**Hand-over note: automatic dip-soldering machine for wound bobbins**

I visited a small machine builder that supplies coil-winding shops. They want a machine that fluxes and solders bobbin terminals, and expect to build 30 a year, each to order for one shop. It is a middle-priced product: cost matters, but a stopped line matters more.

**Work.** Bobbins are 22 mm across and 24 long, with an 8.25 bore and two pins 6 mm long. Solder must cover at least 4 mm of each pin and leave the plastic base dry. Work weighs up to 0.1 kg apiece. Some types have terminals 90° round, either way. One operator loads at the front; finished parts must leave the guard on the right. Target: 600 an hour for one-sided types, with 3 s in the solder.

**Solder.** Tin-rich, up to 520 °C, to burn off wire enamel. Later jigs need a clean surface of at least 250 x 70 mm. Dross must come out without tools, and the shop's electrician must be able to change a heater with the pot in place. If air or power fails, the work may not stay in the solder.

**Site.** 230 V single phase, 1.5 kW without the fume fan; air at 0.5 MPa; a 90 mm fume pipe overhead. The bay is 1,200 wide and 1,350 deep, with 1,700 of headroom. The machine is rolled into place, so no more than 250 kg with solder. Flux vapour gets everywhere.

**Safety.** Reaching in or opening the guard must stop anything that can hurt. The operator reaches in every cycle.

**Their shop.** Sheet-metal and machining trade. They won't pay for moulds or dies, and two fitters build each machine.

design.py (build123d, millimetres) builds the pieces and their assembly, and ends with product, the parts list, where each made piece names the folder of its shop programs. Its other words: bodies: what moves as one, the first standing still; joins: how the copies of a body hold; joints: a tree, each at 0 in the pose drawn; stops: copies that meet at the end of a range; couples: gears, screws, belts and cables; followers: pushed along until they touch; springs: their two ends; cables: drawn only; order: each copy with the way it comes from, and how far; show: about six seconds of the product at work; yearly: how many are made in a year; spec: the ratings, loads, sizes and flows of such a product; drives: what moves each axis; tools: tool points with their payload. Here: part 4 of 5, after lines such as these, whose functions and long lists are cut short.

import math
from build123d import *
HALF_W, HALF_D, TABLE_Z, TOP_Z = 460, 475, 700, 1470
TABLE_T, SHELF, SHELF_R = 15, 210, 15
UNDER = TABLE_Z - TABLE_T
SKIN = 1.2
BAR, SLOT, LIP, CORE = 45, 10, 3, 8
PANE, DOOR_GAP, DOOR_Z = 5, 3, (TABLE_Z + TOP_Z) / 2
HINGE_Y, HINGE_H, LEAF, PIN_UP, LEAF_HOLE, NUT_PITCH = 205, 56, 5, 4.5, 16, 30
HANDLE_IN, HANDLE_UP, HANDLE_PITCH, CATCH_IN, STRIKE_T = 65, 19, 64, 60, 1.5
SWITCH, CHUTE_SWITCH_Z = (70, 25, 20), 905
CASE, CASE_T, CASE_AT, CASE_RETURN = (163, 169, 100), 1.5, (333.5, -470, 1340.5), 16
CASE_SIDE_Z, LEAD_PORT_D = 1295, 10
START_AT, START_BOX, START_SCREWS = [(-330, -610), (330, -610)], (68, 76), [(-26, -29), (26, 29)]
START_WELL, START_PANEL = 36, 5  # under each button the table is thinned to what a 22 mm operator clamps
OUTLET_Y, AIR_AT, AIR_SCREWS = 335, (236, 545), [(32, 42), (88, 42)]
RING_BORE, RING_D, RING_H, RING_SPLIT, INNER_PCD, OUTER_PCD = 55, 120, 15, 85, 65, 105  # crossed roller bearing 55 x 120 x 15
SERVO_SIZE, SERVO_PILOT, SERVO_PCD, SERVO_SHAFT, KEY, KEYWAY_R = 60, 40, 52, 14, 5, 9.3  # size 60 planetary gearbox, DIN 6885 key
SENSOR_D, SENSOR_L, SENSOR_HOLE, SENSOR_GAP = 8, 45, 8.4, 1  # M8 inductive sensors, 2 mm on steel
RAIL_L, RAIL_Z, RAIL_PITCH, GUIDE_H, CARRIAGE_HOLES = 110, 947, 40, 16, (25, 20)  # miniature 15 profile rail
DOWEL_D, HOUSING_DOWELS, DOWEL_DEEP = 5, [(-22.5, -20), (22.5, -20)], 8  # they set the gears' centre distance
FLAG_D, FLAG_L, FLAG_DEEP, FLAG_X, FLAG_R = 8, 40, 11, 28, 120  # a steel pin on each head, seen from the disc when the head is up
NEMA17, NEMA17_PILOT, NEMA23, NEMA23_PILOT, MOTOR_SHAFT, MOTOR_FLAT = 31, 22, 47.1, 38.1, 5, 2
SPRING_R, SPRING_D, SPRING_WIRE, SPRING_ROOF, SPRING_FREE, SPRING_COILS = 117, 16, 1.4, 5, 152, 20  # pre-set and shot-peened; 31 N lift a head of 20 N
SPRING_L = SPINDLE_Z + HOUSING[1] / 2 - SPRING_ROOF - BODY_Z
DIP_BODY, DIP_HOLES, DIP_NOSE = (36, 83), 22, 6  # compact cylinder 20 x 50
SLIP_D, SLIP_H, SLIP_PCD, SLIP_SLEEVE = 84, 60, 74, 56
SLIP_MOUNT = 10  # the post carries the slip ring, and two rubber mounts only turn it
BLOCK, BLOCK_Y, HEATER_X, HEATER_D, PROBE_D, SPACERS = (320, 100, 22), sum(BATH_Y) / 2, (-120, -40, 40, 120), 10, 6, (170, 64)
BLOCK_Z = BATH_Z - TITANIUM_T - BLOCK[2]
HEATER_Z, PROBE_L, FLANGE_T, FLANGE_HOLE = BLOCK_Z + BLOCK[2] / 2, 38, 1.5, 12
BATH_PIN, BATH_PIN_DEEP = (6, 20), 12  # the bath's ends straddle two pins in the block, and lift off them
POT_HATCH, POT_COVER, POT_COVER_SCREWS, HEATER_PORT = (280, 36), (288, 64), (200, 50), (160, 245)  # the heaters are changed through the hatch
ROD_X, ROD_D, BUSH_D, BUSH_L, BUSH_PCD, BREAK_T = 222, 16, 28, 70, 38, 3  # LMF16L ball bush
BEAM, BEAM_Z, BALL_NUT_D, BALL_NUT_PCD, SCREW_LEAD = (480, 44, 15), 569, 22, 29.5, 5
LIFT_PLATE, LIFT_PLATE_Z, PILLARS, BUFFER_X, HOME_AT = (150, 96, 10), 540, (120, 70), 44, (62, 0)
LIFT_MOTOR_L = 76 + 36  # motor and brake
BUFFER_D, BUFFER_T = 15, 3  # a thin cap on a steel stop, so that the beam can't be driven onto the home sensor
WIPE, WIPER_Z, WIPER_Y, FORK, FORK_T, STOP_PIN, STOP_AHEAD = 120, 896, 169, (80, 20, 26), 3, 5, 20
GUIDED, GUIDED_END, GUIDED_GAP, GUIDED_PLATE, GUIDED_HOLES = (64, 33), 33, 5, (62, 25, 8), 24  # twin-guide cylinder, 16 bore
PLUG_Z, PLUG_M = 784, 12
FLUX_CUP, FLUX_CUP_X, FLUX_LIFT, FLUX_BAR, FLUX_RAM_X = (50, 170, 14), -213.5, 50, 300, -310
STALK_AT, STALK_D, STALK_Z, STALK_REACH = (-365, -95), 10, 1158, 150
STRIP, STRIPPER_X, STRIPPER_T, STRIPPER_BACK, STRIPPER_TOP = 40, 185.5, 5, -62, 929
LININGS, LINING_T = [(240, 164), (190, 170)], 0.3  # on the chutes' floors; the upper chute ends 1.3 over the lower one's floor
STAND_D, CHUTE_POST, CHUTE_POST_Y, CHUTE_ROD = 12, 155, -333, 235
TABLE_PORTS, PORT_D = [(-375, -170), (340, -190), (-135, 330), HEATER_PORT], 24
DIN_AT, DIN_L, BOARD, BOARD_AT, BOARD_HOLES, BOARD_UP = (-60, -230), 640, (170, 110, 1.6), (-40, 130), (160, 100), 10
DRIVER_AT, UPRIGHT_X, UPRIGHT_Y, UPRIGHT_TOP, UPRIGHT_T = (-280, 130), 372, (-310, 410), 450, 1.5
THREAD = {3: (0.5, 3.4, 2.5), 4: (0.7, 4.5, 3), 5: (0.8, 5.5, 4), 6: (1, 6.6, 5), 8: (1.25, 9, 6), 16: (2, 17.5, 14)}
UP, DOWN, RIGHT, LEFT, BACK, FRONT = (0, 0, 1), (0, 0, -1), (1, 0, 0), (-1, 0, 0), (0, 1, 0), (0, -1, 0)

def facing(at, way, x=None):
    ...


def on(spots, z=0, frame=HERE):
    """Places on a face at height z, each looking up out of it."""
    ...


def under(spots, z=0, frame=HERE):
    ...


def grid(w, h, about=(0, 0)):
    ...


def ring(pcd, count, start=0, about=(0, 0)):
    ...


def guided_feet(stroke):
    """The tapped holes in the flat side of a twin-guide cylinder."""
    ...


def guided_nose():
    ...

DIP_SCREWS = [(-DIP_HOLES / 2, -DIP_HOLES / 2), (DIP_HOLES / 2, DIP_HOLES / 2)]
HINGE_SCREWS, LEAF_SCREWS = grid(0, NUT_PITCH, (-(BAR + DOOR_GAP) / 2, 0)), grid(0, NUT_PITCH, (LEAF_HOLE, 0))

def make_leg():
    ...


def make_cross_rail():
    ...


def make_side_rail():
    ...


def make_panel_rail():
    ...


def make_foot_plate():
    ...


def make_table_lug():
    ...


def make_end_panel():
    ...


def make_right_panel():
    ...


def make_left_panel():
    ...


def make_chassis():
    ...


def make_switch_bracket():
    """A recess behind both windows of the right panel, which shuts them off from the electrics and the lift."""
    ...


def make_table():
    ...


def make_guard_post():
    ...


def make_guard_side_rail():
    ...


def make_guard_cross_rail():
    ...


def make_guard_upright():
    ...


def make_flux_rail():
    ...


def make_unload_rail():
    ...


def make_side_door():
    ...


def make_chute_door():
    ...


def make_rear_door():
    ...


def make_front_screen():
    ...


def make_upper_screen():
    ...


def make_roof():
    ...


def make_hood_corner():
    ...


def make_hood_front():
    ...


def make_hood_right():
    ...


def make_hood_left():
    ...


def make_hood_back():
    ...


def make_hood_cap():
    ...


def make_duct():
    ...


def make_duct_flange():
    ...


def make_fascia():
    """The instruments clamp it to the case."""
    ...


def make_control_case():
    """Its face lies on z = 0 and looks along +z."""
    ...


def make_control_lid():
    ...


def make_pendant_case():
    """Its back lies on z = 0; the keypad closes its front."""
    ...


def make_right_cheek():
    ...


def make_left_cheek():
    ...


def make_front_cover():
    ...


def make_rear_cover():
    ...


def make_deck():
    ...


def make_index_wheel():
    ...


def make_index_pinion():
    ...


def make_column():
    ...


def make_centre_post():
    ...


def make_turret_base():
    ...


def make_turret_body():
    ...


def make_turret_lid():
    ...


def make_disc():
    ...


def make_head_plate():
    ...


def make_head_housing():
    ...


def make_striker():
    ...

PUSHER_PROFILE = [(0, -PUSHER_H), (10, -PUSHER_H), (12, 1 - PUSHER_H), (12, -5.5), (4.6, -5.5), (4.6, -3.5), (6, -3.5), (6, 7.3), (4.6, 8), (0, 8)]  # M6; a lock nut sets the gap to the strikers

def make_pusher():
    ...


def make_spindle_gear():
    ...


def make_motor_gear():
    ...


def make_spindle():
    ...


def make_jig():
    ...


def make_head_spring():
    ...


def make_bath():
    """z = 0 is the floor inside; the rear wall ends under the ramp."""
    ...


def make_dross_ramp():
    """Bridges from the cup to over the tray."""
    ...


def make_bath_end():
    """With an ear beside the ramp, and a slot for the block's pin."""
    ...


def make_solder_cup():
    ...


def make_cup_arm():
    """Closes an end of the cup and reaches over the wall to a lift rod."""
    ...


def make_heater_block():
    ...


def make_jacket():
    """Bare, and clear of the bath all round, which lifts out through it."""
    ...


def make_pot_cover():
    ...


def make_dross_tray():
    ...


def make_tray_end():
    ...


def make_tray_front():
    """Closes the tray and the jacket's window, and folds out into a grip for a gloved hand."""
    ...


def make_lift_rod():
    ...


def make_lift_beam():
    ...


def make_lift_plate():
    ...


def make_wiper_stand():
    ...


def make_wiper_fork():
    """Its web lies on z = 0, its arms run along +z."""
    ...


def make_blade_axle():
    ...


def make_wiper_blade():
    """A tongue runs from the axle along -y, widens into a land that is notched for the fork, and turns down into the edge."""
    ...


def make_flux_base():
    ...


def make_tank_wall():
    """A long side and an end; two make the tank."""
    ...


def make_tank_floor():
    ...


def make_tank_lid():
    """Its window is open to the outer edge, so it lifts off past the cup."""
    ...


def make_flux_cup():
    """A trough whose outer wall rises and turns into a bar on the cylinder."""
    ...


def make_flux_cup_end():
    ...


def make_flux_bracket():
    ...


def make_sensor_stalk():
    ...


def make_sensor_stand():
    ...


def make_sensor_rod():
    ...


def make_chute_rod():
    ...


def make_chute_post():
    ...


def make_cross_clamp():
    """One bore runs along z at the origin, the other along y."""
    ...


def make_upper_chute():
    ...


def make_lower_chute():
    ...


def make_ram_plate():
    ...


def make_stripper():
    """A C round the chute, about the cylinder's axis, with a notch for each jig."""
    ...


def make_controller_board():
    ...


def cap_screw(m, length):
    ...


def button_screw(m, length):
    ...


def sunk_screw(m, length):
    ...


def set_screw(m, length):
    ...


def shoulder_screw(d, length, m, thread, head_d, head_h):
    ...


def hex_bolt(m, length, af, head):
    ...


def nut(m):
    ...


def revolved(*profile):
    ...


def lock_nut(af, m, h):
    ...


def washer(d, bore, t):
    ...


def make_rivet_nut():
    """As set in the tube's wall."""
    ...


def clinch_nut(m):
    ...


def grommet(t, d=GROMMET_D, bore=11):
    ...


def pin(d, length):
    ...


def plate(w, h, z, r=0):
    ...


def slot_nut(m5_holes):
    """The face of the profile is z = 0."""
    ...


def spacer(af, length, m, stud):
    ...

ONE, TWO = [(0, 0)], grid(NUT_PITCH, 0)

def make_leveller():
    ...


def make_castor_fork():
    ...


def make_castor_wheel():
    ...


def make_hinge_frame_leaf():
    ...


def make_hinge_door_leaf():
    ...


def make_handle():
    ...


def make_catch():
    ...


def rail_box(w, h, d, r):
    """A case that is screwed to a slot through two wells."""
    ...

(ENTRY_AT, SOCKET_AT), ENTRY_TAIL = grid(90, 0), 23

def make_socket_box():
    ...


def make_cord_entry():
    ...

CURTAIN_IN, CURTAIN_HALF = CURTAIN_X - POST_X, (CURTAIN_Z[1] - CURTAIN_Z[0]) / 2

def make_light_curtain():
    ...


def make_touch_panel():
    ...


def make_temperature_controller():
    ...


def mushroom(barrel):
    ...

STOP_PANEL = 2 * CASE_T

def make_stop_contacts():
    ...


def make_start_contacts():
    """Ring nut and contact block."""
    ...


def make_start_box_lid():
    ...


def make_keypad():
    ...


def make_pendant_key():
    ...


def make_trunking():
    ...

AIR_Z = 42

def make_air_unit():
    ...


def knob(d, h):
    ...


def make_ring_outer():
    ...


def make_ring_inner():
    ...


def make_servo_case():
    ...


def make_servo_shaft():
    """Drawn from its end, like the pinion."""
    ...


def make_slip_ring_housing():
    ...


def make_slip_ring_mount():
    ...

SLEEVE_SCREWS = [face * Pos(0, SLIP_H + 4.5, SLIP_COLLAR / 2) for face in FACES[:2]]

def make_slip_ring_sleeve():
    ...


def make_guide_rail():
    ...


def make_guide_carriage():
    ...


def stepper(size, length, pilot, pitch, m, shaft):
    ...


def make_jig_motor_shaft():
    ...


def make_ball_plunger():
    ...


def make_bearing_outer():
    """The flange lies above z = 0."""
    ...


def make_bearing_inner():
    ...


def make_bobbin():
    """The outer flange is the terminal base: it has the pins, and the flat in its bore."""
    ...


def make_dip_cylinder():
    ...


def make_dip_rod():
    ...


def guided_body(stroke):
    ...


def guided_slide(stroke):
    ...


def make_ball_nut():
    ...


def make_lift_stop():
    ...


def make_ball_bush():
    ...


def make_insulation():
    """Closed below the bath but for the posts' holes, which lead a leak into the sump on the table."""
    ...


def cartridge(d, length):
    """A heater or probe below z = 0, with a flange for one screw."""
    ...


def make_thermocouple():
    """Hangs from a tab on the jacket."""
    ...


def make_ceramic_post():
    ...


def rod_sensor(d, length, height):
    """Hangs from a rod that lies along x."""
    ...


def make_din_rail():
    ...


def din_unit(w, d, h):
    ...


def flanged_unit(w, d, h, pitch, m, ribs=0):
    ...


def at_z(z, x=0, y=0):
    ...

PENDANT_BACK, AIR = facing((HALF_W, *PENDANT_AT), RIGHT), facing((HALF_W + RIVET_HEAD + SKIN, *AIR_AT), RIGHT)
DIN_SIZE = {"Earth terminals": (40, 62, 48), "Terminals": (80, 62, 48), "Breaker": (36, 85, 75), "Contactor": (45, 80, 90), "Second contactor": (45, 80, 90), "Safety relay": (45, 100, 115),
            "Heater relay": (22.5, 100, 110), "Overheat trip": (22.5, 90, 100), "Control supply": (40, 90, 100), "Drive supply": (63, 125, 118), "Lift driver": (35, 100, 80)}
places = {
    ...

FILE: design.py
    "Air gauge": [AIR * Pos(65, 0, AIR_Z + 22)],
    "Pressure switch": [AIR * facing((118, 22, AIR_Z), BACK)],
    "Air unit screw": on(AIR_SCREWS, 3, AIR),
    "Air unit nut": under(AIR_SCREWS, -SKIN, AIR),
}


def copies(where, piece):
    return [at * piece for at in where]


if __name__ == "__main__":
    assembly = Compound(children=[
        *copies(places["Leg"], make_leg()),  # Leg
        *copies(places["Cross rail"], make_cross_rail()),  # Cross rail
        *copies(places["Side rail"], make_side_rail()),  # Side rail
        *copies(places["Panel rail"], make_panel_rail()),  # Panel rail
        *copies(places["Rivet nut"], make_rivet_nut()),  # Rivet nut
        *copies(places["Foot plate"], make_foot_plate()),  # Foot plate
        *copies(places["Table lug"], make_table_lug()),  # Table lug
        *copies(places["Leveller"], make_leveller()),  # Leveller
        *copies(places["Leveller nut"], nut(16)),  # Leveller nut
        *copies(places["Castor fork"], make_castor_fork()),  # Castor fork
        *copies(places["Castor wheel"], make_castor_wheel()),  # Castor wheel
        *copies(places["Castor screw"], cap_screw(6, 16)),  # Castor screw
        *copies(places["End panel"], make_end_panel()),  # End panel
        *copies(places["Right panel"], make_right_panel()),  # Right panel
        *copies(places["Left panel"], make_left_panel()),  # Left panel
        *copies(places["Panel washer"], washer(8, 4.3, 0.8)),  # Panel washer
        *copies(places["End panel screw"], button_screw(4, 12)),  # End panel screw
        *copies(places["Side panel screw"], button_screw(4, 12)),  # Side panel screw
        *copies(places["Grommet"], grommet(SKIN)),  # Grommet
        *copies(places["Mains gland"], revolved((10, -9), (16, -9), (16, 0), (22, 0), (22, 16), (16, 22), (10, 22))),  # Mains gland
        *copies(places["Gland nut"], lock_nut(22, 16, 5)),  # Gland nut
        *copies(places["Chassis"], make_chassis()),  # Chassis
        *copies(places["Chassis nut"], clinch_nut(3)),  # Chassis nut
        *copies(places["Chassis screw"], button_screw(4, 12)),  # Chassis screw
        *copies(places["Earth screw"], button_screw(4, 10)),  # Earth screw
        *copies(places["Earth washer"], washer(8, 4.3, 0.8)),  # Earth washer
        *copies(places["Earth nut"], nut(4)),  # Earth nut
        *copies(places["Bonding washer"], washer(8, 4.3, 0.8)),  # Bonding washer
        *copies(places["Frame bonding screw"], button_screw(4, 10)),  # Frame bonding screw
        *copies(places["Bonding screw"], button_screw(4, 8)),  # Bonding screw
        *copies(places["Switch bracket"], make_switch_bracket()),  # Switch bracket
        *copies(places["Switch bracket nut"], clinch_nut(4)),  # Switch bracket nut
        *copies(places["Switch bracket screw"], button_screw(3, 6)),  # Switch bracket screw
        *copies(places["Bracket grommet"], grommet(UPRIGHT_T, PORT_D, 20)),  # Bracket grommet
        *copies(places["Isolator"], flanged_unit(70, 80, 52, 100, 4)),  # Isolator
        *copies(places["Isolator handle"], plate(24, 72, (52, 80), 8)),  # Isolator handle
        *copies(places["Valve manifold"], flanged_unit(70, 130, 24, 150, 4, 7)),  # Valve manifold
        *copies(places["Bracket unit screw"], button_screw(4, 8)),  # Bracket unit screw
        *copies(places["Mounting rail"], make_din_rail()),  # Mounting rail
        *copies(places["Mounting rail screw"], button_screw(3, 6)),  # Mounting rail screw
        *copies(places["Earth terminals"], din_unit(*DIN_SIZE["Earth terminals"])),  # Earth terminals
        *copies(places["Terminals"], din_unit(*DIN_SIZE["Terminals"])),  # Terminals
        *copies(places["Breaker"], din_unit(*DIN_SIZE["Breaker"])),  # Breaker
        *copies(places["Contactor"], din_unit(*DIN_SIZE["Contactor"])),  # Contactor
        *copies(places["Second contactor"], din_unit(*DIN_SIZE["Second contactor"])),  # Second contactor
        *copies(places["Safety relay"], din_unit(*DIN_SIZE["Safety relay"])),  # Safety relay
        *copies(places["Heater relay"], din_unit(*DIN_SIZE["Heater relay"])),  # Heater relay
        *copies(places["Overheat trip"], din_unit(*DIN_SIZE["Overheat trip"])),  # Overheat trip
        *copies(places["Control supply"], din_unit(*DIN_SIZE["Control supply"])),  # Control supply
        *copies(places["Drive supply"], din_unit(*DIN_SIZE["Drive supply"])),  # Drive supply
        *copies(places["Lift driver"], din_unit(*DIN_SIZE["Lift driver"])),  # Lift driver
        *copies(places["Servo driver"], flanged_unit(45, 140, 130, 160, 3)),  # Servo driver
        *copies(places["Servo driver screw"], button_screw(3, 8)),  # Servo driver screw
        *copies(places["Board spacer"], spacer(5.5, BOARD_UP, 3, 5)),  # Board spacer
        *copies(places["Controller board"], make_controller_board()),  # Controller board
        *copies(places["Board screw"], button_screw(3, 6)),  # Board screw
        *copies(places["Table"], make_table()),  # Table
        *copies(places["Table screw"], sunk_screw(8, 25)),  # Table screw
        *copies(places["Table grommet"], grommet(TABLE_T, PORT_D, 20)),  # Table grommet
        *copies(places["Trunking grommet"], grommet(TABLE_T)),  # Trunking grommet
        *copies(places["Shelf grommet"], grommet(TABLE_T, LEAD_PORT_D, 6)),  # Shelf grommet
        *copies(places["Right cheek"], make_right_cheek()),  # Right cheek

        *copies(places["Left cheek"], make_left_cheek()),  # Left cheek
        *copies(places["Cheek screw"], cap_screw(6, 25)),  # Cheek screw
        *copies(places["Deck"], make_deck()),  # Deck
        *copies(places["Deck screw"], sunk_screw(6, 20)),  # Deck screw
        *copies(places["Front cover"], make_front_cover()),  # Front cover
        *copies(places["Rear cover"], make_rear_cover()),  # Rear cover
        *copies(places["Front cover screw"], button_screw(4, 8)),  # Front cover screw
        *copies(places["Rear cover screw"], button_screw(4, 8)),  # Rear cover screw
        *copies(places["Index bearing outer ring"], make_ring_outer()),  # Index bearing outer ring
        *copies(places["Index bearing inner ring"], make_ring_inner()),  # Index bearing inner ring
        *copies(places["Index bearing screw"], cap_screw(5, 20)),  # Index bearing screw
        *copies(places["Index servo"], make_servo_case()),  # Index servo
        *copies(places["Index servo shaft"], make_servo_shaft()),  # Index servo shaft
        *copies(places["Index servo screw"], cap_screw(5, 25)),  # Index servo screw
        *copies(places["Pinion key"], plate(KEY, KEY, (2, 27))),  # Pinion key
        *copies(places["Index pinion"], make_index_pinion()),  # Index pinion
        *copies(places["Pinion set screw"], set_screw(4, 6)),  # Pinion set screw
        *copies(places["Index wheel"], make_index_wheel()),  # Index wheel
        *copies(places["Station sensor"], pin(SENSOR_D, SENSOR_L)),  # Station sensor
        *copies(places["Station sensor nut"], lock_nut(13, 8, 4)),  # Station sensor nut
        *copies(places["Column"], make_column()),  # Column
        *copies(places["Column screw"], cap_screw(5, 40)),  # Column screw
        *copies(places["Column dowel"], pin(DOWEL_D, 20)),  # Column dowel
        *copies(places["Centre post"], make_centre_post()),  # Centre post
        *copies(places["Centre post screw"], cap_screw(5, 25)),  # Centre post screw
        *copies(places["Turret base"], make_turret_base()),  # Turret base
        *copies(places["Turret base screw"], cap_screw(6, 20)),  # Turret base screw
        *copies(places["Turret body"], make_turret_body()),  # Turret body
        *copies(places["Turret body screw"], cap_screw(5, 20)),  # Turret body screw
        *copies(places["Turret lid"], make_turret_lid()),  # Turret lid
        *copies(places["Turret lid screw"], sunk_screw(5, 16)),  # Turret lid screw
        *copies(places["Slip ring housing"], make_slip_ring_housing()),  # Slip ring housing
        *copies(places["Slip ring sleeve"], make_slip_ring_sleeve()),  # Slip ring sleeve
        *copies(places["Sleeve screw"], set_screw(4, 10)),  # Sleeve screw
        *copies(places["Slip ring mount"], make_slip_ring_mount()),  # Slip ring mount
        *copies(places["Slip ring screw"], cap_screw(4, 16)),  # Slip ring screw
        *copies(places["Guide rail"], make_guide_rail()),  # Guide rail
        *copies(places["Guide rail screw"], cap_screw(3, 14)),  # Guide rail screw
        *copies(places["Guide carriage"], make_guide_carriage()),  # Guide carriage
        *copies(places["Head plate"], make_head_plate()),  # Head plate
        *copies(places["Carriage screw"], sunk_screw(3, 8)),  # Carriage screw
        *copies(places["Jig motor"], stepper(42, 40, NEMA17_PILOT, NEMA17, 3, 5)),  # Jig motor
        *copies(places["Jig motor shaft"], make_jig_motor_shaft()),  # Jig motor shaft
        *copies(places["Jig motor screw"], sunk_screw(3, 8)),  # Jig motor screw
        *copies(places["Motor gear"], make_motor_gear()),  # Motor gear
        *copies(places["Motor gear screw"], set_screw(3, 4)),  # Motor gear screw
        *copies(places["Head housing"], make_head_housing()),  # Head housing
        *copies(places["Housing dowel"], pin(DOWEL_D, 12)),  # Housing dowel
        *copies(places["Head flag"], pin(FLAG_D, FLAG_L)),  # Head flag
        *copies(places["Housing screw"], button_screw(4, 40)),  # Housing screw
        *copies(places["Spindle bearing outer ring"], make_bearing_outer()),  # Spindle bearing outer ring
        *copies(places["Spindle bearing inner ring"], make_bearing_inner()),  # Spindle bearing inner ring
        *copies(places["Spindle"], make_spindle()),  # Spindle
        *copies(places["Spindle gear"], make_spindle_gear()),  # Spindle gear
        *copies(places["Spindle gear screw"], set_screw(3, 4)),  # Spindle gear screw
        *copies(places["Jig"], make_jig()),  # Jig
        *copies(places["Jig screw"], set_screw(4, 6)),  # Jig screw
        *copies(places["Ball plunger"], make_ball_plunger()),  # Ball plunger
        *copies(places["Bobbin"], make_bobbin()),  # Bobbin
        *copies(places["Winding"], washer(20, 12, 12)),  # Winding
        *copies(places["Striker"], make_striker()),  # Striker
        *copies(places["Striker screw"], cap_screw(4, 16)),  # Striker screw
        *copies(places["Head spring"], make_head_spring()),  # Head spring
        *copies(places["Spring guide"], shoulder_screw(10, SPRING_L + SPRING_ROOF, 8, 13, 16, 7)),  # Spring guide
        *copies(places["Disc"], make_disc()),  # Disc
        *copies(places["Disc screw"], button_screw(5, 20)),  # Disc screw
        *copies(places["Head sensor"], pin(SENSOR_D, SENSOR_L)),  # Head sensor
        *copies(places["Head sensor nut"], lock_nut(13, 8, 4)),  # Head sensor nut
        *copies(places["Dip cylinder"], make_dip_cylinder()),  # Dip cylinder
        *copies(places["Dip rod"], make_dip_rod()),  # Dip rod
        *copies(places["Dip cylinder screw"], sunk_screw(5, 20)),  # Dip cylinder screw
        *copies(places["Pusher"], make_pusher()),  # Pusher
        *copies(places["Pusher nut"], lock_nut(10, 6, 3)),  # Pusher nut
        *copies(places["Lift bush"], make_ball_bush()),  # Lift bush
        *copies(places["Lift bush screw"], cap_screw(4, 16)),  # Lift bush screw
        *copies(places["Lift pillar"], spacer(13, UNDER - LIFT_PLATE_Z - LIFT_PLATE[2], 6, 12)),  # Lift pillar
        *copies(places["Lift plate"], make_lift_plate()),  # Lift plate
        *copies(places["Lift plate screw"], cap_screw(6, 20)),  # Lift plate screw
        *copies(places["Lift motor"], stepper(56.4, LIFT_MOTOR_L, NEMA23_PILOT, NEMA23, 5, 12)),  # Lift motor
        *copies(places["Lift spindle"], pin(12, 149.9)),  # Lift spindle
        *copies(places["Lift nut"], make_ball_nut()),  # Lift nut
        *copies(places["Lift motor screw"], cap_screw(5, 16)),  # Lift motor screw
        *copies(places["Lift stop"], make_lift_stop()),  # Lift stop
        *copies(places["Lift buffer"], pin(BUFFER_D, BUFFER_T)),  # Lift buffer
        *copies(places["Home sensor"], pin(SENSOR_D, SENSOR_L)),  # Home sensor
        *copies(places["Home sensor nut"], lock_nut(13, 8, 4)),  # Home sensor nut
        *copies(places["Lift beam"], make_lift_beam()),  # Lift beam
        *copies(places["Home target"], hex_bolt(6, 12, 10, 4)),  # Home target
        *copies(places["Lift nut screw"], cap_screw(4, 25)),  # Lift nut screw
        *copies(places["Lift rod"], make_lift_rod()),  # Lift rod
        *copies(places["Lift rod screw"], cap_screw(6, 25)),  # Lift rod screw
        *copies(places["Stop ring"], washer(26, ROD_D - 0.4, 2)),  # Stop ring
        *copies(places["Heat break"], washer(20, 6.6, BREAK_T)),  # Heat break
        *copies(places["Solder cup"], make_solder_cup()),  # Solder cup
        *copies(places["Cup arm"], make_cup_arm()),  # Cup arm
        *copies(places["Cup screw"], cap_screw(6, 16)),  # Cup screw
        *copies(places["Insulation"], make_insulation()),  # Insulation
        *copies(places["Ceramic post"], make_ceramic_post()),  # Ceramic post
        *copies(places["Heater block"], make_heater_block()),  # Heater block
        *copies(places["Heater block screw"], cap_screw(6, 25)),  # Heater block screw
        *copies(places["Bath pin"], pin(*BATH_PIN)),  # Bath pin
        *copies(places["Heater"], cartridge(HEATER_D, BLOCK[1])),  # Heater
        *copies(places["Overheat probe"], cartridge(PROBE_D, PROBE_L)),  # Overheat probe
        *copies(places["Heater screw"], cap_screw(4, 8)),  # Heater screw
        *copies(places["Thermocouple"], make_thermocouple()),  # Thermocouple
        *copies(places["Thermocouple screw"], button_screw(4, 6)),  # Thermocouple screw
        *copies(places["Bath"], make_bath()),  # Bath
        *copies(places["Bath end"], make_bath_end()),  # Bath end
        *copies(places["Dross ramp"], make_dross_ramp()),  # Dross ramp
        *copies(places["Jacket"], make_jacket()),  # Jacket
        *copies(places["Jacket screw"], button_screw(5, 10)),  # Jacket screw
        *copies(places["Jacket nut"], clinch_nut(4)),  # Jacket nut
        *copies(places["Jacket grommet"], grommet(SKIN, PORT_D, 20)),  # Jacket grommet
        *copies(places["Pot cover"], make_pot_cover()),  # Pot cover
        *copies(places["Cover lining"], plate(POT_HATCH[0] - 4, POT_HATCH[1] - 4, (-12, 0), 2)),  # Cover lining
        *copies(places["Pot cover screw"], button_screw(4, 6)),  # Pot cover screw
        *copies(places["Dross tray"], make_dross_tray()),  # Dross tray
        *copies(places["Tray end"], make_tray_end()),  # Tray end
        *copies(places["Tray front"], make_tray_front()),  # Tray front
        *copies(places["Wiper stand"], make_wiper_stand()),  # Wiper stand
        *copies(places["Wiper stand screw"], cap_screw(6, 16)),  # Wiper stand screw
        *copies(places["Wiper cylinder"], guided_body(WIPE)),  # Wiper cylinder
        *copies(places["Wiper slide"], guided_slide(WIPE)),  # Wiper slide
        *copies(places["Wiper cylinder screw"], cap_screw(5, 10)),  # Wiper cylinder screw
        *copies(places["Wiper fork"], make_wiper_fork()),  # Wiper fork
        *copies(places["Wiper fork screw"], button_screw(5, 10)),  # Wiper fork screw
        *copies(places["Blade stop"], pin(STOP_PIN, FORK[0])),  # Blade stop
        *copies(places["Blade axle"], make_blade_axle()),  # Blade axle
        *copies(places["Wiper blade"], make_wiper_blade()),  # Wiper blade
        *copies(places["Blade pivot"], shoulder_screw(5, 4, 4, 7, 9, 4)),  # Blade pivot
        *copies(places["Flux rail"], make_flux_rail()),  # Flux rail
        *copies(places["Unload rail"], make_unload_rail()),  # Unload rail
        *copies(places["Bench screw"], cap_screw(8, 45)),  # Bench screw
        *copies(places["Flux base"], make_flux_base()),  # Flux base
        *copies(places["Flux base nut"], slot_nut(ONE)),  # Flux base nut
        *copies(places["Flux base screw"], sunk_screw(5, 14)),  # Flux base screw
        *copies(places["Tank floor"], make_tank_floor()),  # Tank floor
        *copies(places["Tank wall"], make_tank_wall()),  # Tank wall
        *copies(places["Tank plug"], hex_bolt(PLUG_M, 10, 17, 6)),  # Tank plug
        *copies(places["Tank plug nut"], lock_nut(18, PLUG_M, 6)),  # Tank plug nut
        *copies(places["Tank screw"], button_screw(4, 6)),  # Tank screw
        *copies(places["Tank lid"], make_tank_lid()),  # Tank lid
        *copies(places["Flux bracket"], make_flux_bracket()),  # Flux bracket
        *copies(places["Flux bracket screw"], cap_screw(5, 10)),  # Flux bracket screw
        *copies(places["Flux cylinder"], guided_body(FLUX_LIFT)),  # Flux cylinder
        *copies(places["Flux slide"], guided_slide(FLUX_LIFT)),  # Flux slide
        *copies(places["Flux cylinder screw"], cap_screw(5, 10)),  # Flux cylinder screw
        *copies(places["Flux cup"], make_flux_cup()),  # Flux cup
        *copies(places["Flux cup end"], make_flux_cup_end()),  # Flux cup end
        *copies(places["Flux cup screw"], button_screw(5, 8)),  # Flux cup screw
        *copies(places["Sensor stalk"], make_sensor_stalk()),  # Sensor stalk
        *copies(places["Flux sensor"], rod_sensor(STALK_D, 60, 30)),  # Flux sensor
        *copies(places["Sensor stand"], make_sensor_stand()),  # Sensor stand
        *copies(places["Sensor rod"], make_sensor_rod()),  # Sensor rod
        *copies(places["Part sensor"], rod_sensor(STAND_D, 16, 22)),  # Part sensor
        *copies(places["Chute post"], make_chute_post()),  # Chute post
        *copies(places["Stand screw"], cap_screw(6, 25)),  # Stand screw
        *copies(places["Cross clamp"], make_cross_clamp()),  # Cross clamp
        *copies(places["Clamp screw"], set_screw(5, 6)),  # Clamp screw
        *copies(places["Chute rod"], make_chute_rod()),  # Chute rod
        *copies(places["Upper chute"], make_upper_chute()),  # Upper chute
        *copies(places["Lower chute"], make_lower_chute()),  # Lower chute
        *copies(places["Upper lining"], plate(*LININGS[0], (0, LINING_T))),  # Upper lining
        *copies(places["Lower lining"], plate(*LININGS[1], (0, LINING_T))),  # Lower lining
        *copies(places["Ram plate"], make_ram_plate()),  # Ram plate
        *copies(places["Ram plate nut"], slot_nut(TWO)),  # Ram plate nut
        *copies(places["Ram plate screw"], button_screw(5, 16)),  # Ram plate screw
        *copies(places["Stripper cylinder"], guided_body(STRIP)),  # Stripper cylinder
        *copies(places["Stripper slide"], guided_slide(STRIP)),  # Stripper slide
        *copies(places["Stripper cylinder screw"], sunk_screw(5, 14)),  # Stripper cylinder screw
        *copies(places["Stripper"], make_stripper()),  # Stripper
        *copies(places["Stripper screw"], button_screw(5, 12)),  # Stripper screw
        *copies(places["Guard post"], make_guard_post()),  # Guard post
        *copies(places["Guard side rail"], make_guard_side_rail()),  # Guard side rail
        *copies(places["Guard cross rail"], make_guard_cross_rail()),  # Guard cross rail
        *copies(places["Guard upright"], make_guard_upright()),  # Guard upright
        *copies(places["Rail end screw"], button_screw(8, 20)),  # Rail end screw
        *copies(places["Upright screw"], cap_screw(8, 45)),  # Upright screw
        *copies(places["Sill screw"], cap_screw(8, 45)),  # Sill screw
        *copies(places["Chute door"], make_chute_door()),  # Chute door
        *copies(places["Side door"], make_side_door()),  # Side door
        *copies(places["Rear door"], make_rear_door()),  # Rear door
        *copies(places["Hinge frame leaf"], make_hinge_frame_leaf()),  # Hinge frame leaf
        *copies(places["Hinge door leaf"], make_hinge_door_leaf()),  # Hinge door leaf
        *copies(places["Hinge nut"], slot_nut(TWO)),  # Hinge nut
        *copies(places["Hinge screw"], button_screw(5, 12)),  # Hinge screw
        *copies(places["Leaf screw"], button_screw(5, 10)),  # Leaf screw
        *copies(places["Handle"], make_handle()),  # Handle
        *copies(places["Handle screw"], button_screw(4, 12)),  # Handle screw
        *copies(places["Catch"], make_catch()),  # Catch
        *copies(places["Catch nut"], slot_nut(TWO)),  # Catch nut
        *copies(places["Catch screw"], button_screw(5, 12)),  # Catch screw
        *copies(places["Strike"], plate(26, 14, (0, STRIKE_T), 2)),  # Strike
        *copies(places["Door switch"], rail_box(*SWITCH, 4)),  # Door switch
        *copies(places["Door magnet"], plate(50, 15, (0, (BAR - SWITCH[1]) / 2 - PANE), 2)),  # Door magnet
        *copies(places["Socket box"], make_socket_box()),  # Socket box
        *copies(places["Cord entry"], make_cord_entry()),  # Cord entry
        *copies(places["Fitting nut"], slot_nut(TWO)),  # Fitting nut
        *copies(places["Fitting screw"], button_screw(5, 12)),  # Fitting screw
        *copies(places["Front screen"], make_front_screen()),  # Front screen
        *copies(places["Upper screen"], make_upper_screen()),  # Upper screen
        *copies(places["Screen nut"], slot_nut(ONE)),  # Screen nut
        *copies(places["Screen screw"], button_screw(5, 14)),  # Screen screw
        *copies(places["Light curtain"], make_light_curtain()),  # Light curtain
        *copies(places["Light curtain window"], plate(16, 2 * CURTAIN_HALF - 20, (0, 1))),  # Light curtain window
        *copies(places["Curtain screw"], cap_screw(5, 20)),  # Curtain screw
        *copies(places["Roof"], make_roof()),  # Roof
        *copies(places["Roof nut"], slot_nut(ONE)),  # Roof nut
        *copies(places["Roof screw"], button_screw(5, 10)),  # Roof screw
        *copies(places["Hood front"], make_hood_front()),  # Hood front
        *copies(places["Hood right"], make_hood_right()),  # Hood right
        *copies(places["Hood left"], make_hood_left()),  # Hood left
        *copies(places["Hood corner"], make_hood_corner()),  # Hood corner
        *copies(places["Hood back"], make_hood_back()),  # Hood back
        *copies(places["Hood cap"], make_hood_cap()),  # Hood cap
        *copies(places["Duct"], make_duct()),  # Duct
        *copies(places["Duct flange"], make_duct_flange()),  # Duct flange
        *copies(places["Duct screw"], button_screw(4, 6)),  # Duct screw
        *copies(places["Control case"], make_control_case()),  # Control case
        *copies(places["Control lid nut"], clinch_nut(3)),  # Control lid nut
        *copies(places["Control case screw"], button_screw(5, 10)),  # Control case screw
        *copies(places["Case grommet"], grommet(CASE_T)),  # Case grommet
        *copies(places["Control lid"], make_control_lid()),  # Control lid
        *copies(places["Control lid screw"], button_screw(3, 6)),  # Control lid screw
        *copies(places["Fascia"], make_fascia()),  # Fascia
        *copies(places["Touch panel"], make_touch_panel()),  # Touch panel
        *copies(places["Touch screen"], plate(74, 30, (4, 4.8))),  # Touch screen
        *copies(places["Temperature controller"], make_temperature_controller()),  # Temperature controller
        *copies(places["Temperature display"], plate(44, 34, (4, 4.8))),  # Temperature display
        *copies(places["Stop legend"], washer(60, 22, 1)),  # Stop legend
        *copies(places["Stop button"], mushroom(10)),  # Stop button
        *copies(places["Stop contacts"], make_stop_contacts()),  # Stop contacts
        *copies(places["Trunking"], make_trunking()),  # Trunking
        *copies(places["Start legend"], washer(60, 22, 1)),  # Start legend
        *copies(places["Start button"], mushroom(TABLE_T)),  # Start button
        *copies(places["Start contacts"], make_start_contacts()),  # Start contacts
        *copies(places["Start box lid"], make_start_box_lid()),  # Start box lid
        *copies(places["Start box"], plate(*START_BOX, (-62, -25), 5)),  # Start box
        *copies(places["Start box screw"], sunk_screw(4, 25)),  # Start box screw
        *copies(places["Pendant case"], make_pendant_case()),  # Pendant case
        *copies(places["Pendant screw"], button_screw(4, 12)),  # Pendant screw
        *copies(places["Pendant grommet"], grommet(7, LEAD_PORT_D, 6)),  # Pendant grommet
        *copies(places["Keypad"], make_keypad()),  # Keypad
        *copies(places["Red key"], make_pendant_key()),  # Red key
        *copies(places["Green key"], make_pendant_key()),  # Green key
        *copies(places["Amber key"], make_pendant_key()),  # Amber key
        *copies(places["Air unit"], make_air_unit()),  # Air unit
        *copies(places["Shut-off knob"], knob(38, 38)),  # Shut-off knob
        *copies(places["Regulator knob"], knob(40, 68)),  # Regulator knob
        *copies(places["Filter bowl"], knob(40, 90)),  # Filter bowl
        *copies(places["Air gauge"], knob(40, 20)),  # Air gauge
        *copies(places["Pressure switch"], knob(34, 80)),  # Pressure switch
        *copies(places["Air unit screw"], button_screw(4, 10)),  # Air unit screw
        *copies(places["Air unit nut"], nut(4)),  # Air unit nut
    ])

STEEL, SHEET, STAINLESS, C45, TITANIUM = "mild steel S235", "steel DC01", "stainless steel 304", "steel C45", "titanium grade 2"
ALLOY, PROFILE = "aluminium 6061-T6", "aluminium 6063-T6"
GREY, PANEL_GREY, SIDE_GREY, TABLE_GREY, DARK_STEEL = "#aeaeb2 paint", "#9c9ca0 paint", "#9eadb6 paint", "#c2c2c6 paint", "#55534e paint"
BLACK, WHITE, CREAM, RED, GREEN, YELLOW, BLUE_PANE = "black plastic", "white plastic", "#dcd8c8 plastic", "#b81e28 plastic", "#1ea070 plastic", "#d8c838 plastic", "#3fa0dc clear"
# The pot lining is bought cut to this drawing, from several boards
CASTOR_UNIT, HINGE_UNIT, BOBBIN_UNIT = "swivel castor 80, rubber, 80 kg", "aluminium hinge 56 for 45 profile", "wound bobbin, the workpiece"
RING_UNIT, BEARING_UNIT = "bolted crossed roller bearing 55 x 120 x 15, static 29.5 kN", "flanged ball bearing F6800ZZ 10 x 19 x 5"
SERVO_UNIT = "servo motor 230 V 200 W 0.64 N m with brake, absolute encoder and planetary gearbox 10:1, long shaft 14 x 45"
JIG_UNIT = "NEMA 17 stepper motor 42 x 40, 0.42 N m, 1.2 A, with index sensor, D-shaft 5 x 15"
LIFT_UNIT = "NEMA 23 stepper motor 1.9 N m, 2.8 A, with spring-applied brake 1 N m, 24 V, and ball screw 12 x 5"
GUIDE_UNIT, SLIP_UNIT = "stainless profile rail and carriage miniature 15, 110 long, 4.6 kN", "through-bore slip ring 40 x 84, 24 ways, 2 A"
DIP_UNIT, ISOLATOR_UNIT = "compact air cylinder 20 x 50 with flow controls and reed switches", "enclosed main switch 230 V 20 A, two poles"
CURTAIN_UNIT, TOUCH_UNIT = "safety light curtain 400, 24 V, with brackets", "touch panel 3 inch, 24 V, with panel clip"
THERMO_UNIT, STOP_UNIT = "PID temperature controller 48 x 48, type K, at-temperature contact, 24 V, with panel clip", "emergency stop 22, 40 head, 2 NC"
START_UNIT, AIR_UNIT = "mushroom start button 22 for panels of 1 to 6, in a box, 1 NO and 1 NC", "air unit G1/4: shut-off valve, filter regulator, gauge and pressure switch"
CONTACTOR_UNIT, LOCK_WASHER = "contactor for 24 V DC 12 A, coil 24 V, with mirror contact, with rail clip", "toothed lock washer DIN 6798 A4"


def made(material, finish):
    return {"material": material, "finish": finish}


def standard(name, finish="stainless steel"):
    return {"bought": name, "finish": finish}


def bought(name, finish, grams, threads=(), material="steel"):
    return {"bought": name, "finish": finish, "material": material, "grams": grams, "threads": list(threads)}


def point(place, x=0, y=0, z=0):
    return [round(v, 3) for v in (place * Pos(x, y, z)).position]


def way(place):
    return [round(v, 5) + 0 for v in Plane(place).z_dir]


def threads(where, m, depth, pitch=None):
    return [{"male": False, "d": m, "pitch": pitch or THREAD[m][0], "from": point(at), "to": point(at, z=-depth)} for at in where]


def stud(m, z0, z1, pitch=None):
    return [{"male": True, "d": m, "pitch": pitch or THREAD[m][0], "from": [0, 0, z0], "to": [0, 0, z1]}]


def guided(stroke):
    return f"twin-guide air cylinder 16 x {stroke} with flow controls and reed switches"


NOSE_THREADS = threads(guided_nose(), 5, GUIDED_PLATE[2])
SINGLE_NUT, DOUBLE_NUT = (bought(name, "zinc steel", grams, threads(on(spots, -0.5), 5, 7.5)) for name, grams, spots in (("slot nut 10, M5", 11, ONE), ("slot nut 10, 2 x M5 at 30", 36, TWO)))
SENSOR = bought("inductive sensor M8 x 1, 45 long, 2 mm, 24 V", "stainless steel", 15, stud(SENSOR_D, 0, SENSOR_L, 1))
BUFFER_UNIT = "stop bolt 19 high with M4 stud and bonded urethane cap 15 x 3"
SHEET_GROMMET = bought("silicone grommet 24 x 20 for thin sheet", "black rubber", 2, material="silicone")

pieces = {
    "Leg": made(STEEL, GREY),
    "Cross rail": made(STEEL, GREY),
    "Side rail": made(STEEL, GREY),
    "Panel rail": made(STEEL, GREY),
    "Rivet nut": {**bought("blind rivet nut M4, flat head, sheet 0.5-3, steel", "zinc steel", 1.4, threads(at_z(-3.3), 4, 4.5)), "set": True},
    "Foot plate": made(STEEL, GREY),
    "Table lug": made(STEEL, GREY),
    "Leveller": bought("levelling foot M16 x 130, 60 base", "blackened steel", 480, stud(16, 36, 166)),
    "Leveller nut": standard("ISO4032 M16", "blackened steel"),
    "Castor fork": bought(CASTOR_UNIT, "zinc steel", 330),
    "Castor wheel": bought(CASTOR_UNIT, "black rubber", 170, material="rubber"),
    "Castor screw": standard("ISO4762 M6x16", "blackened steel"),
    "End panel": made(SHEET, PANEL_GREY),
    "Right panel": made(SHEET, SIDE_GREY),
    "Left panel": made(SHEET, SIDE_GREY),
    "Panel washer": bought(LOCK_WASHER, "stainless steel", 0.2),
    "End panel screw": standard("ISO7380 M4x12"),
    "Side panel screw": standard("ISO7380 M4x12"),
    "Grommet": bought("rubber grommet 16 x 11", "black rubber", 2, material="rubber"),
    "Mains gland": bought("cord grip M16 x 1.5", BLACK, 7, stud(16, 0, -9, 1.5), "PA6"),
    "Gland nut": bought("lock nut M16 x 1.5", BLACK, 1.3, threads(at_z(5), 16, 5, 1.5), "PA6"),
    "Chassis": made("aluminium 5052-H32", "black paint"),
    "Chassis nut": standard("CLINCH M3"),
    "Chassis screw": standard("ISO7380 M4x12"),
    "Earth screw": standard("ISO7380 M4x10"),
    "Earth washer": bought(LOCK_WASHER, "stainless steel", 0.2),
    "Earth nut": standard("ISO4032 M4"),
    "Bonding washer": bought(LOCK_WASHER, "stainless steel", 0.2),
    "Frame bonding screw": standard("ISO7380 M4x10"),
    "Bonding screw": standard("ISO7380 M4x8"),
    "Switch bracket": made(SHEET, "black paint"),
    "Switch bracket nut": standard("CLINCH M4"),
    "Switch bracket screw": standard("ISO7380 M3x6"),
    "Bracket grommet": SHEET_GROMMET,
    "Isolator": bought(ISOLATOR_UNIT, "dark grey plastic", 260, material="PA6"),
    "Isolator handle": bought(ISOLATOR_UNIT, RED, 30, material="PA6"),
    "Valve manifold": bought("manifold of six 5/2 solenoid valves and a dump valve, 24 V 1 W each", WHITE, 750, material="aluminium"),
    "Bracket unit screw": standard("ISO7380 M4x8"),
    "Mounting rail": bought("DIN rail 35 x 7.5, 640 long", "zinc steel", 210),
    "Mounting rail screw": standard("ISO7380 M3x6"),
    "Earth terminals": bought("DIN earth terminal blocks, 8 ways, with rail clip", "#8ab428 plastic", 110, material="PA6"),
    "Terminals": bought("DIN terminal blocks with fuses, 16 ways, 20 A, with rail clip", "grey plastic", 200, material="PA6"),
    "Breaker": bought("earth-leakage circuit breaker 230 V 10 A 30 mA, with rail clip", WHITE, 220, material="PA6"),
    "Contactor": bought(CONTACTOR_UNIT, "dark grey plastic", 480, material="PA6"),
    "Second contactor": bought(CONTACTOR_UNIT, "dark grey plastic", 480, material="PA6"),
    "Safety relay": bought("safety controller 24 V, two zones of two channels, with two-hand input, reset and contactor monitoring, with rail clip", YELLOW, 300, material="PA6"),
    "Heater relay": bought("solid-state relay 230 V 15 A with heat sink, with rail clip", BLACK, 260, material="aluminium"),
    "Overheat trip": bought("temperature limiter, thermal cut-out 620 C, type K, 230 V 8 A, with rail clip", "grey plastic", 150, material="PA6"),
    "Control supply": bought("power supply 230 V to 24 V 60 W, with rail clip", "aluminium", 330, material="aluminium"),
    "Drive supply": bought("power supply 230 V to 24 V 240 W, with rail clip", "aluminium", 1000, material="aluminium"),
    "Lift driver": bought("stepper driver 24 V 4 A with brake output, with rail clip", BLACK, 250, material="aluminium"),
    "Servo driver": bought("servo driver 230 V 200 W with two-channel safe torque off, dynamic brake, brake output and RS-485", WHITE, 800, material="aluminium"),
    "Servo driver screw": standard("ISO7380 M3x8"),
    "Board spacer": bought("hexagon standoff M3 x 10, male and female", "brass", 2, stud(3, 0, -5) + threads(at_z(BOARD_UP), 3, 7), "brass"),
    "Controller board": made("FR4", "green plastic"),
    "Board screw": standard("ISO7380 M3x6"),
    "Table": made(ALLOY, TABLE_GREY),
    "Table screw": standard("ISO10642 M8x25"),
    "Table grommet": bought("silicone sleeve grommet 24 x 20 x 15", "black rubber", 3, material="silicone"),
    "Trunking grommet": bought("rubber sleeve grommet 16 x 11 x 15", "black rubber", 2, material="rubber"),
    "Shelf grommet": bought("rubber sleeve grommet 10 x 6 x 15", "black rubber", 1, material="rubber"),
    "Right cheek": made(ALLOY, "aluminium"),
    "Left cheek": made(ALLOY, "aluminium"),
    "Cheek screw": standard("ISO4762 M6x25", "blackened steel"),
    "Deck": made(ALLOY, "aluminium"),
    "Deck screw": standard("ISO10642 M6x20", "blackened steel"),
    "Front cover": made(STAINLESS, "stainless steel"),
    "Rear cover": made(STAINLESS, "stainless steel"),
    "Front cover screw": standard("ISO7380 M4x8"),
    "Rear cover screw": standard("ISO7380 M4x8"),
    "Index bearing outer ring": bought(RING_UNIT, "ground steel", 631),
    "Index bearing inner ring": bought(RING_UNIT, "ground steel", 369, threads(on(ring(INNER_PCD, 8), RING_H), 5, RING_H)),
    "Index bearing screw": standard("ISO4762 M5x20", "blackened steel"),
    "Index servo": bought(SERVO_UNIT, "black paint", 2300, threads(on(ring(SERVO_PCD, 4, 45)), 5, 11), "aluminium"),
    "Index servo shaft": bought(SERVO_UNIT, "ground steel", 90),
    "Index servo screw": standard("ISO4762 M5x25", "blackened steel"),
    "Pinion key": bought("parallel key DIN 6885 B 5 x 5 x 25", "steel", 5),
    "Index pinion": made(C45, "steel"),
    "Pinion set screw": standard("ISO4026 M4x6", "blackened steel"),
    "Index wheel": made(C45, "steel"),
    "Station sensor": SENSOR,
    "Station sensor nut": standard("ISO4035 M8x1"),
    "Column": made(C45, "steel"),
    "Column screw": standard("ISO4762 M5x40", "blackened steel"),
    "Column dowel": standard("ISO2338 5x20"),
    "Centre post": made(STEEL, "zinc steel"),
    "Centre post screw": standard("ISO4762 M5x25", "blackened steel"),
    "Turret base": made(ALLOY, "aluminium"),
    "Turret base screw": standard("ISO4762 M6x20", "blackened steel"),
    "Turret body": made(ALLOY, "aluminium"),
    "Turret body screw": standard("ISO4762 M5x20", "blackened steel"),
    "Turret lid": made(ALLOY, "aluminium"),
    "Turret lid screw": standard("ISO10642 M5x16"),
    "Slip ring housing": bought(SLIP_UNIT, "black paint", 420, threads(under(ring(SLIP_PCD, 2, 90)), 4, 10), "aluminium"),
    "Slip ring sleeve": bought(SLIP_UNIT, "aluminium", 180, threads(SLEEVE_SCREWS, 4, 10), "aluminium"),
    "Sleeve screw": standard("ISO4026 M4x10", "blackened steel"),
    "Slip ring mount": bought("rubber mount 10 x 10, M4 male and female, 40 Shore", "black rubber", 3, stud(4, SLIP_MOUNT, SLIP_MOUNT + 8) + threads(under(ONE), 4, 5), "rubber"),
    "Slip ring screw": standard("ISO4762 M4x16", "blackened steel"),
    "Guide rail": bought(GUIDE_UNIT, "stainless steel", 115),
    "Guide rail screw": standard("ISO4762 M3x14", "blackened steel"),
    "Guide carriage": bought(GUIDE_UNIT, "stainless steel", 59, threads(on(grid(*CARRIAGE_HOLES), GUIDE_H), 3, 4)),
    "Head plate": made(ALLOY, "aluminium"),
    "Carriage screw": standard("ISO10642 M3x8"),
    "Jig motor": bought(JIG_UNIT, "black paint", 290, threads(on(grid(NEMA17, NEMA17)), 3, 4.8)),
    "Jig motor shaft": bought(JIG_UNIT, "ground steel", 7),
    "Jig motor screw": standard("ISO10642 M3x8"),
    "Motor gear": made(C45, "steel"),
    "Motor gear screw": standard("ISO4026 M3x4", "blackened steel"),
    "Head housing": made(ALLOY, "aluminium"),
    "Housing dowel": standard("ISO2338 5x12"),
    "Head flag": standard("ISO2338 8x40", "ground steel"),
    "Housing screw": standard("ISO7380 M4x40"),
    "Spindle bearing outer ring": bought(BEARING_UNIT, "ground steel", 4),
    "Spindle bearing inner ring": bought(BEARING_UNIT, "ground steel", 2),
    "Spindle": made("stainless steel 303", "stainless steel"),
    "Spindle gear": made(C45, "steel"),
    "Spindle gear screw": standard("ISO4026 M3x4", "blackened steel"),
    "Jig": made(C45, "blackened steel"),
    "Jig screw": standard("ISO4026 M4x6", "blackened steel"),
    "Ball plunger": bought("ball plunger M3 x 7, slot, steel, 1.5 to 3 N", "blackened steel", 0.3, stud(3, -7, 0)),
    "Bobbin": {**bought(BOBBIN_UNIT, BLACK, 4, material="bakelite"), "prop": True},
    "Winding": {**bought(BOBBIN_UNIT, "copper", 14, material="copper"), "prop": True},
    "Striker": made(STEEL, "blackened steel"),
    "Striker screw": standard("ISO4762 M4x16", "blackened steel"),
    "Head spring": made("stainless spring steel 302", "stainless steel"),
    "Spring guide": bought("shoulder screw 10 x 100, M8", "blackened steel", 76, stud(8, -100, -113)),
    "Disc": made(ALLOY, "aluminium"),
    "Disc screw": standard("ISO7380 M5x20"),
    "Head sensor": SENSOR,
    "Head sensor nut": standard("ISO4035 M8x1"),
    "Dip cylinder": bought(DIP_UNIT, "aluminium", 200, threads(under(DIP_SCREWS), 5, 10), "aluminium"),
    "Dip rod": bought(DIP_UNIT, "stainless steel", 48, threads(under(ONE, -DIP_NOSE), 6, 12)),
    "Dip cylinder screw": standard("ISO10642 M5x20"),
    "Pusher": {**made(C45, "blackened steel"), "threads": stud(6, PUSHER_PROFILE[6][1], PUSHER_PROFILE[-1][1])},
    "Pusher nut": standard("ISO4035 M6", "zinc steel"),
    "Lift bush": bought("flanged linear ball bush LMF16L, sealed", "ground steel", 190),
    "Lift bush screw": standard("ISO4762 M4x16", "blackened steel"),
    "Lift pillar": bought("hexagon standoff M6 x 135, male and female", "zinc steel", 150, stud(6, 0, -12) + threads(at_z(135), 6, 14)),
    "Lift plate": made(ALLOY, "aluminium"),
    "Lift plate screw": standard("ISO4762 M6x20", "blackened steel"),
    "Lift motor": bought(LIFT_UNIT, "black paint", 1330, threads(on(grid(NEMA23, NEMA23)), 5, 8)),
    "Lift spindle": bought(LIFT_UNIT, "ground steel", 133),
    "Lift nut": bought(LIFT_UNIT, "steel", 110, threads(on(ring(BALL_NUT_PCD, 4, 45)), 4, 10)),
    "Lift motor screw": standard("ISO4762 M5x16", "blackened steel"),
    "Lift stop": bought(BUFFER_UNIT, "zinc steel", 22, stud(4, 0, -8)),
    "Lift buffer": bought(BUFFER_UNIT, "black rubber", 0.6, material="TPU"),
    "Home sensor": SENSOR,
    "Home sensor nut": standard("ISO4035 M8x1"),
    "Lift beam": made(ALLOY, "aluminium"),
    "Home target": standard("ISO4017 M6x12", "zinc steel"),
    "Lift nut screw": standard("ISO4762 M4x25", "blackened steel"),
    "Lift rod": made("hardened shaft steel", "ground steel"),
    "Lift rod screw": standard("ISO4762 M6x25", "blackened steel"),
    "Stop ring": bought("urethane washer 15.6 x 26 x 2", "black rubber", 1, material="TPU"),
    "Heat break": bought("alumina washer 6.6 x 20 x 3", WHITE, 3, material="ceramic"),
    "Solder cup": made(TITANIUM, "steel"),
    "Cup arm": made(TITANIUM, "steel"),
    "Cup screw": standard("ISO4762 M6x16", "blackened steel"),
    "Insulation": bought("microporous pot lining, 1000 C", WHITE, 1400, material="ceramic"),
    "Ceramic post": bought("steatite standoff 20 x 88, M6", WHITE, 75, stud(6, 0, -12) + threads(at_z(BLOCK_Z - TABLE_Z), 6, 15), "ceramic"),
    "Heater block": made("cast iron", "cast iron"),
    "Heater block screw": standard("ISO4762 M6x25"),
    "Bath pin": standard("ISO2338 6x20"),
    "Heater": bought("cartridge heater 10 x 100 with flange, 230 V 300 W, nickel leads in ceramic beads", "stainless steel", 40),
    "Overheat probe": bought("type K thermocouple 6 x 38 with flange and mineral-insulated lead", "stainless steel", 9),
    "Heater screw": standard("ISO4762 M4x8"),
    "Thermocouple": bought("type K immersion thermocouple 4 x 60, titanium sheath, with fixing tab", "steel", 9),
    "Thermocouple screw": standard("ISO7380 M4x6"),
    "Bath": made(TITANIUM, "steel"),
    "Bath end": made(TITANIUM, "steel"),
    "Dross ramp": made(TITANIUM, "steel"),
    "Jacket": made(STAINLESS, "stainless steel"),
    "Jacket screw": standard("ISO7380 M5x10"),
    "Jacket nut": bought("clinch nut M4 for stainless sheet, precipitation-hardened", "stainless steel", 0.6, threads(at_z(2), 4, 2.9)),
    "Jacket grommet": SHEET_GROMMET,
    "Pot cover": made(STAINLESS, "stainless steel"),
    "Cover lining": bought("microporous board 276 x 32 x 12, 1000 C", WHITE, 30, material="ceramic"),
    "Pot cover screw": standard("ISO7380 M4x6"),
    "Dross tray": made(STAINLESS, "stainless steel"),
    "Tray end": made(STAINLESS, "stainless steel"),
    "Tray front": made(STAINLESS, "stainless steel"),
    "Wiper stand": made(STEEL, "zinc steel"),
    "Wiper stand screw": standard("ISO4762 M6x16", "blackened steel"),
    "Wiper cylinder": bought(guided(WIPE), "aluminium", 620, threads(guided_feet(WIPE), 5, 8), "aluminium"),
    "Wiper slide": bought(guided(WIPE), "stainless steel", 330, NOSE_THREADS),
    "Wiper cylinder screw": standard("ISO4762 M5x10", "blackened steel"),
    "Wiper fork": made(STAINLESS, "stainless steel"),
    "Wiper fork screw": standard("ISO7380 M5x10"),
    "Blade stop": standard("ISO2338 5x80"),
    "Blade axle": made(TITANIUM, "steel"),
    "Wiper blade": made(TITANIUM, "steel"),
    "Blade pivot": bought("shoulder screw 5 x 4, M4", "stainless steel", 3, stud(4, -4, -11)),
    "Flux rail": made(PROFILE, "aluminium"),
    "Unload rail": made(PROFILE, "aluminium"),
    "Bench screw": standard("ISO4762 M8x45", "blackened steel"),
    "Flux base": made(STAINLESS, DARK_STEEL),
    "Flux base nut": SINGLE_NUT,
    "Flux base screw": standard("ISO10642 M5x14"),
    "Tank floor": made(STAINLESS, DARK_STEEL),
    "Tank wall": made(STAINLESS, DARK_STEEL),
    "Tank plug": bought("hexagon plug M12 x 1.5 with PTFE seal", "stainless steel", 18, stud(PLUG_M, 0, -10, 1.5)),
    "Tank plug nut": standard("ISO4035 M12x1.5"),
    "Tank screw": standard("ISO7380 M4x6"),
    "Tank lid": made(STAINLESS, "stainless steel"),
    "Flux bracket": made(STEEL, "zinc steel"),
    "Flux bracket screw": standard("ISO4762 M5x10", "blackened steel"),
    "Flux cylinder": bought(guided(FLUX_LIFT), "aluminium", 350, threads(guided_feet(FLUX_LIFT), 5, 8), "aluminium"),
    "Flux slide": bought(guided(FLUX_LIFT), "stainless steel", 220, NOSE_THREADS),
    "Flux cylinder screw": standard("ISO4762 M5x10", "blackened steel"),
    "Flux cup": made(STAINLESS, DARK_STEEL),
    "Flux cup end": made(STAINLESS, DARK_STEEL),
    "Flux cup screw": standard("ISO7380 M5x8"),
    "Sensor stalk": made(STAINLESS, "white paint"),
    "Flux sensor": bought("photoelectric sensor 24 V with rod clamp, 10", "dark grey plastic", 70, material="ABS"),
    "Sensor stand": made(STAINLESS, "stainless steel"),
    "Sensor rod": made(STAINLESS, "stainless steel"),
    "Part sensor": bought("photoelectric sensor 24 V with rod clamp, 12", "dark grey plastic", 25, material="ABS"),
    "Chute post": made(STAINLESS, "stainless steel"),
    "Stand screw": standard("ISO4762 M6x25", "blackened steel"),
    "Cross clamp": made(ALLOY, "aluminium"),
    "Clamp screw": standard("ISO4026 M5x6", "blackened steel"),
    "Chute rod": made(STAINLESS, "stainless steel"),

    "Upper chute": made(STAINLESS, "stainless steel"),
    "Lower chute": made(STAINLESS, "stainless steel"),
    "Upper lining": bought("self-adhesive glass cloth 0.3, coated with PTFE, cut to 240 x 164", WHITE, 25, material="glass"),
    "Lower lining": bought("self-adhesive glass cloth 0.3, coated with PTFE, cut to 190 x 170", WHITE, 20, material="glass"),
    "Ram plate": made(ALLOY, "aluminium"),
    "Ram plate nut": DOUBLE_NUT,
    "Ram plate screw": standard("ISO7380 M5x16"),
    "Stripper cylinder": bought(guided(STRIP), "#3a3a40 paint", 310, threads(guided_feet(STRIP), 5, 8), "aluminium"),
    "Stripper slide": bought(guided(STRIP), "stainless steel", 200, NOSE_THREADS),
    "Stripper cylinder screw": standard("ISO10642 M5x14"),
    "Stripper": made(STAINLESS, DARK_STEEL),
    "Stripper screw": standard("ISO7380 M5x12"),
    "Guard post": made(PROFILE, "aluminium"),
    "Guard side rail": made(PROFILE, "aluminium"),
    "Guard cross rail": made(PROFILE, "aluminium"),
    "Guard upright": made(PROFILE, "aluminium"),
    "Rail end screw": standard("ISO7380 M8x20"),
    "Upright screw": standard("ISO4762 M8x45", "blackened steel"),
    "Sill screw": standard("ISO4762 M8x45", "blackened steel"),
    "Chute door": made("PC", BLUE_PANE),
    "Side door": made("PC", BLUE_PANE),
    "Rear door": made("PC", BLUE_PANE),
    "Hinge frame leaf": bought(HINGE_UNIT, "aluminium", 22, material="aluminium"),
    "Hinge door leaf": bought(HINGE_UNIT, "aluminium", 14, threads(on(LEAF_SCREWS, LEAF), 5, LEAF), "aluminium"),
    "Hinge nut": DOUBLE_NUT,
    "Hinge screw": standard("ISO7380 M5x12"),
    "Leaf screw": standard("ISO7380 M5x10"),
    "Handle": bought("bow handle 64, M4", "chrome", 32, threads(under(grid(0, HANDLE_PITCH)), 4, 10)),
    "Handle screw": standard("ISO7380 M4x12"),
    "Catch": bought("magnetic catch, 30 N", CREAM, 20, material="ABS"),
    "Catch nut": DOUBLE_NUT,
    "Catch screw": standard("ISO7380 M5x12"),
    "Strike": bought("self-adhesive steel strike 26 x 14", "zinc steel", 4),
    "Door switch": bought("coded two-channel safety switch with magnetic latch 30 N, for series wiring, 24 V", CREAM, 45, material="PA6"),
    "Door magnet": bought("self-adhesive coded magnet for the safety switch", CREAM, 12, material="PA6"),
    "Socket box": bought("socket box 230 V for the fume fan, with an M20 entry", WHITE, 160, threads(on([ENTRY_AT], 32), 20, 12, 1.5), "PC"),
    "Cord entry": bought("angled cord grip M20 x 1.5", "grey plastic", 25, stud(20, 0, -10, 1.5), "PA6"),
    "Fitting nut": DOUBLE_NUT,
    "Fitting screw": standard("ISO7380 M5x12"),
    "Front screen": made("PC", "clear"),
    "Upper screen": made("PC", "clear"),
    "Screen nut": SINGLE_NUT,
    "Screen screw": standard("ISO7380 M5x14"),
    "Light curtain": bought(CURTAIN_UNIT, "#d8d8dc paint", 520, material="aluminium"),
    "Light curtain window": bought(CURTAIN_UNIT, "#20203a plastic", 8, material="acrylic"),
    "Curtain screw": standard("ISO4762 M5x20", "blackened steel"),
    "Roof": made("aluminium 5052-H32", "aluminium"),
    "Roof nut": SINGLE_NUT,
    "Roof screw": standard("ISO7380 M5x10"),
    "Hood front": made(STAINLESS, "stainless steel"),
    "Hood right": made(STAINLESS, "stainless steel"),
    "Hood left": made(STAINLESS, "stainless steel"),
    "Hood corner": made(STAINLESS, "stainless steel"),
    "Hood back": made(STAINLESS, "stainless steel"),
    "Hood cap": made(STAINLESS, "stainless steel"),
    "Duct": made(STAINLESS, "stainless steel"),
    "Duct flange": made(STAINLESS, "stainless steel"),
    "Duct screw": standard("ISO7380 M4x6"),
    "Control case": made(SHEET, "black paint"),
    "Control lid nut": standard("CLINCH M3"),
    "Control case screw": standard("ISO7380 M5x10"),
    "Case grommet": bought("rubber grommet 16 x 11 for 1.5 sheet", "black rubber", 1, material="rubber"),
    "Control lid": made(SHEET, "black paint"),
    "Control lid screw": standard("ISO7380 M3x6"),
    "Fascia": made(SHEET, "black paint"),
    "Touch panel": bought(TOUCH_UNIT, "#cfd0d6 plastic", 180, material="ABS"),
    "Touch screen": bought(TOUCH_UNIT, "#5f9a2e plastic", 10, material="glass"),
    "Temperature controller": bought(THERMO_UNIT, "grey plastic", 120, material="ABS"),
    "Temperature display": bought(THERMO_UNIT, "#1c2018 plastic", 3, material="acrylic"),
    "Stop legend": bought(STOP_UNIT, YELLOW, 3, material="ABS"),
    "Stop button": bought(STOP_UNIT, RED, 30, stud(22, -STOP_PANEL, -10, 1), "PA6"),
    "Stop contacts": bought(STOP_UNIT, BLACK, 40, threads(at_z(-STOP_PANEL), 22, 10 - STOP_PANEL, 1), "PA6"),
    "Trunking": bought("self-adhesive cable trunking 25 x 70", BLACK, 200, material="PVC"),
    "Start legend": bought(START_UNIT, YELLOW, 3, material="ABS"),
    "Start button": bought(START_UNIT, GREEN, 35, stud(22, -START_PANEL, -TABLE_T, 1), "PA6"),
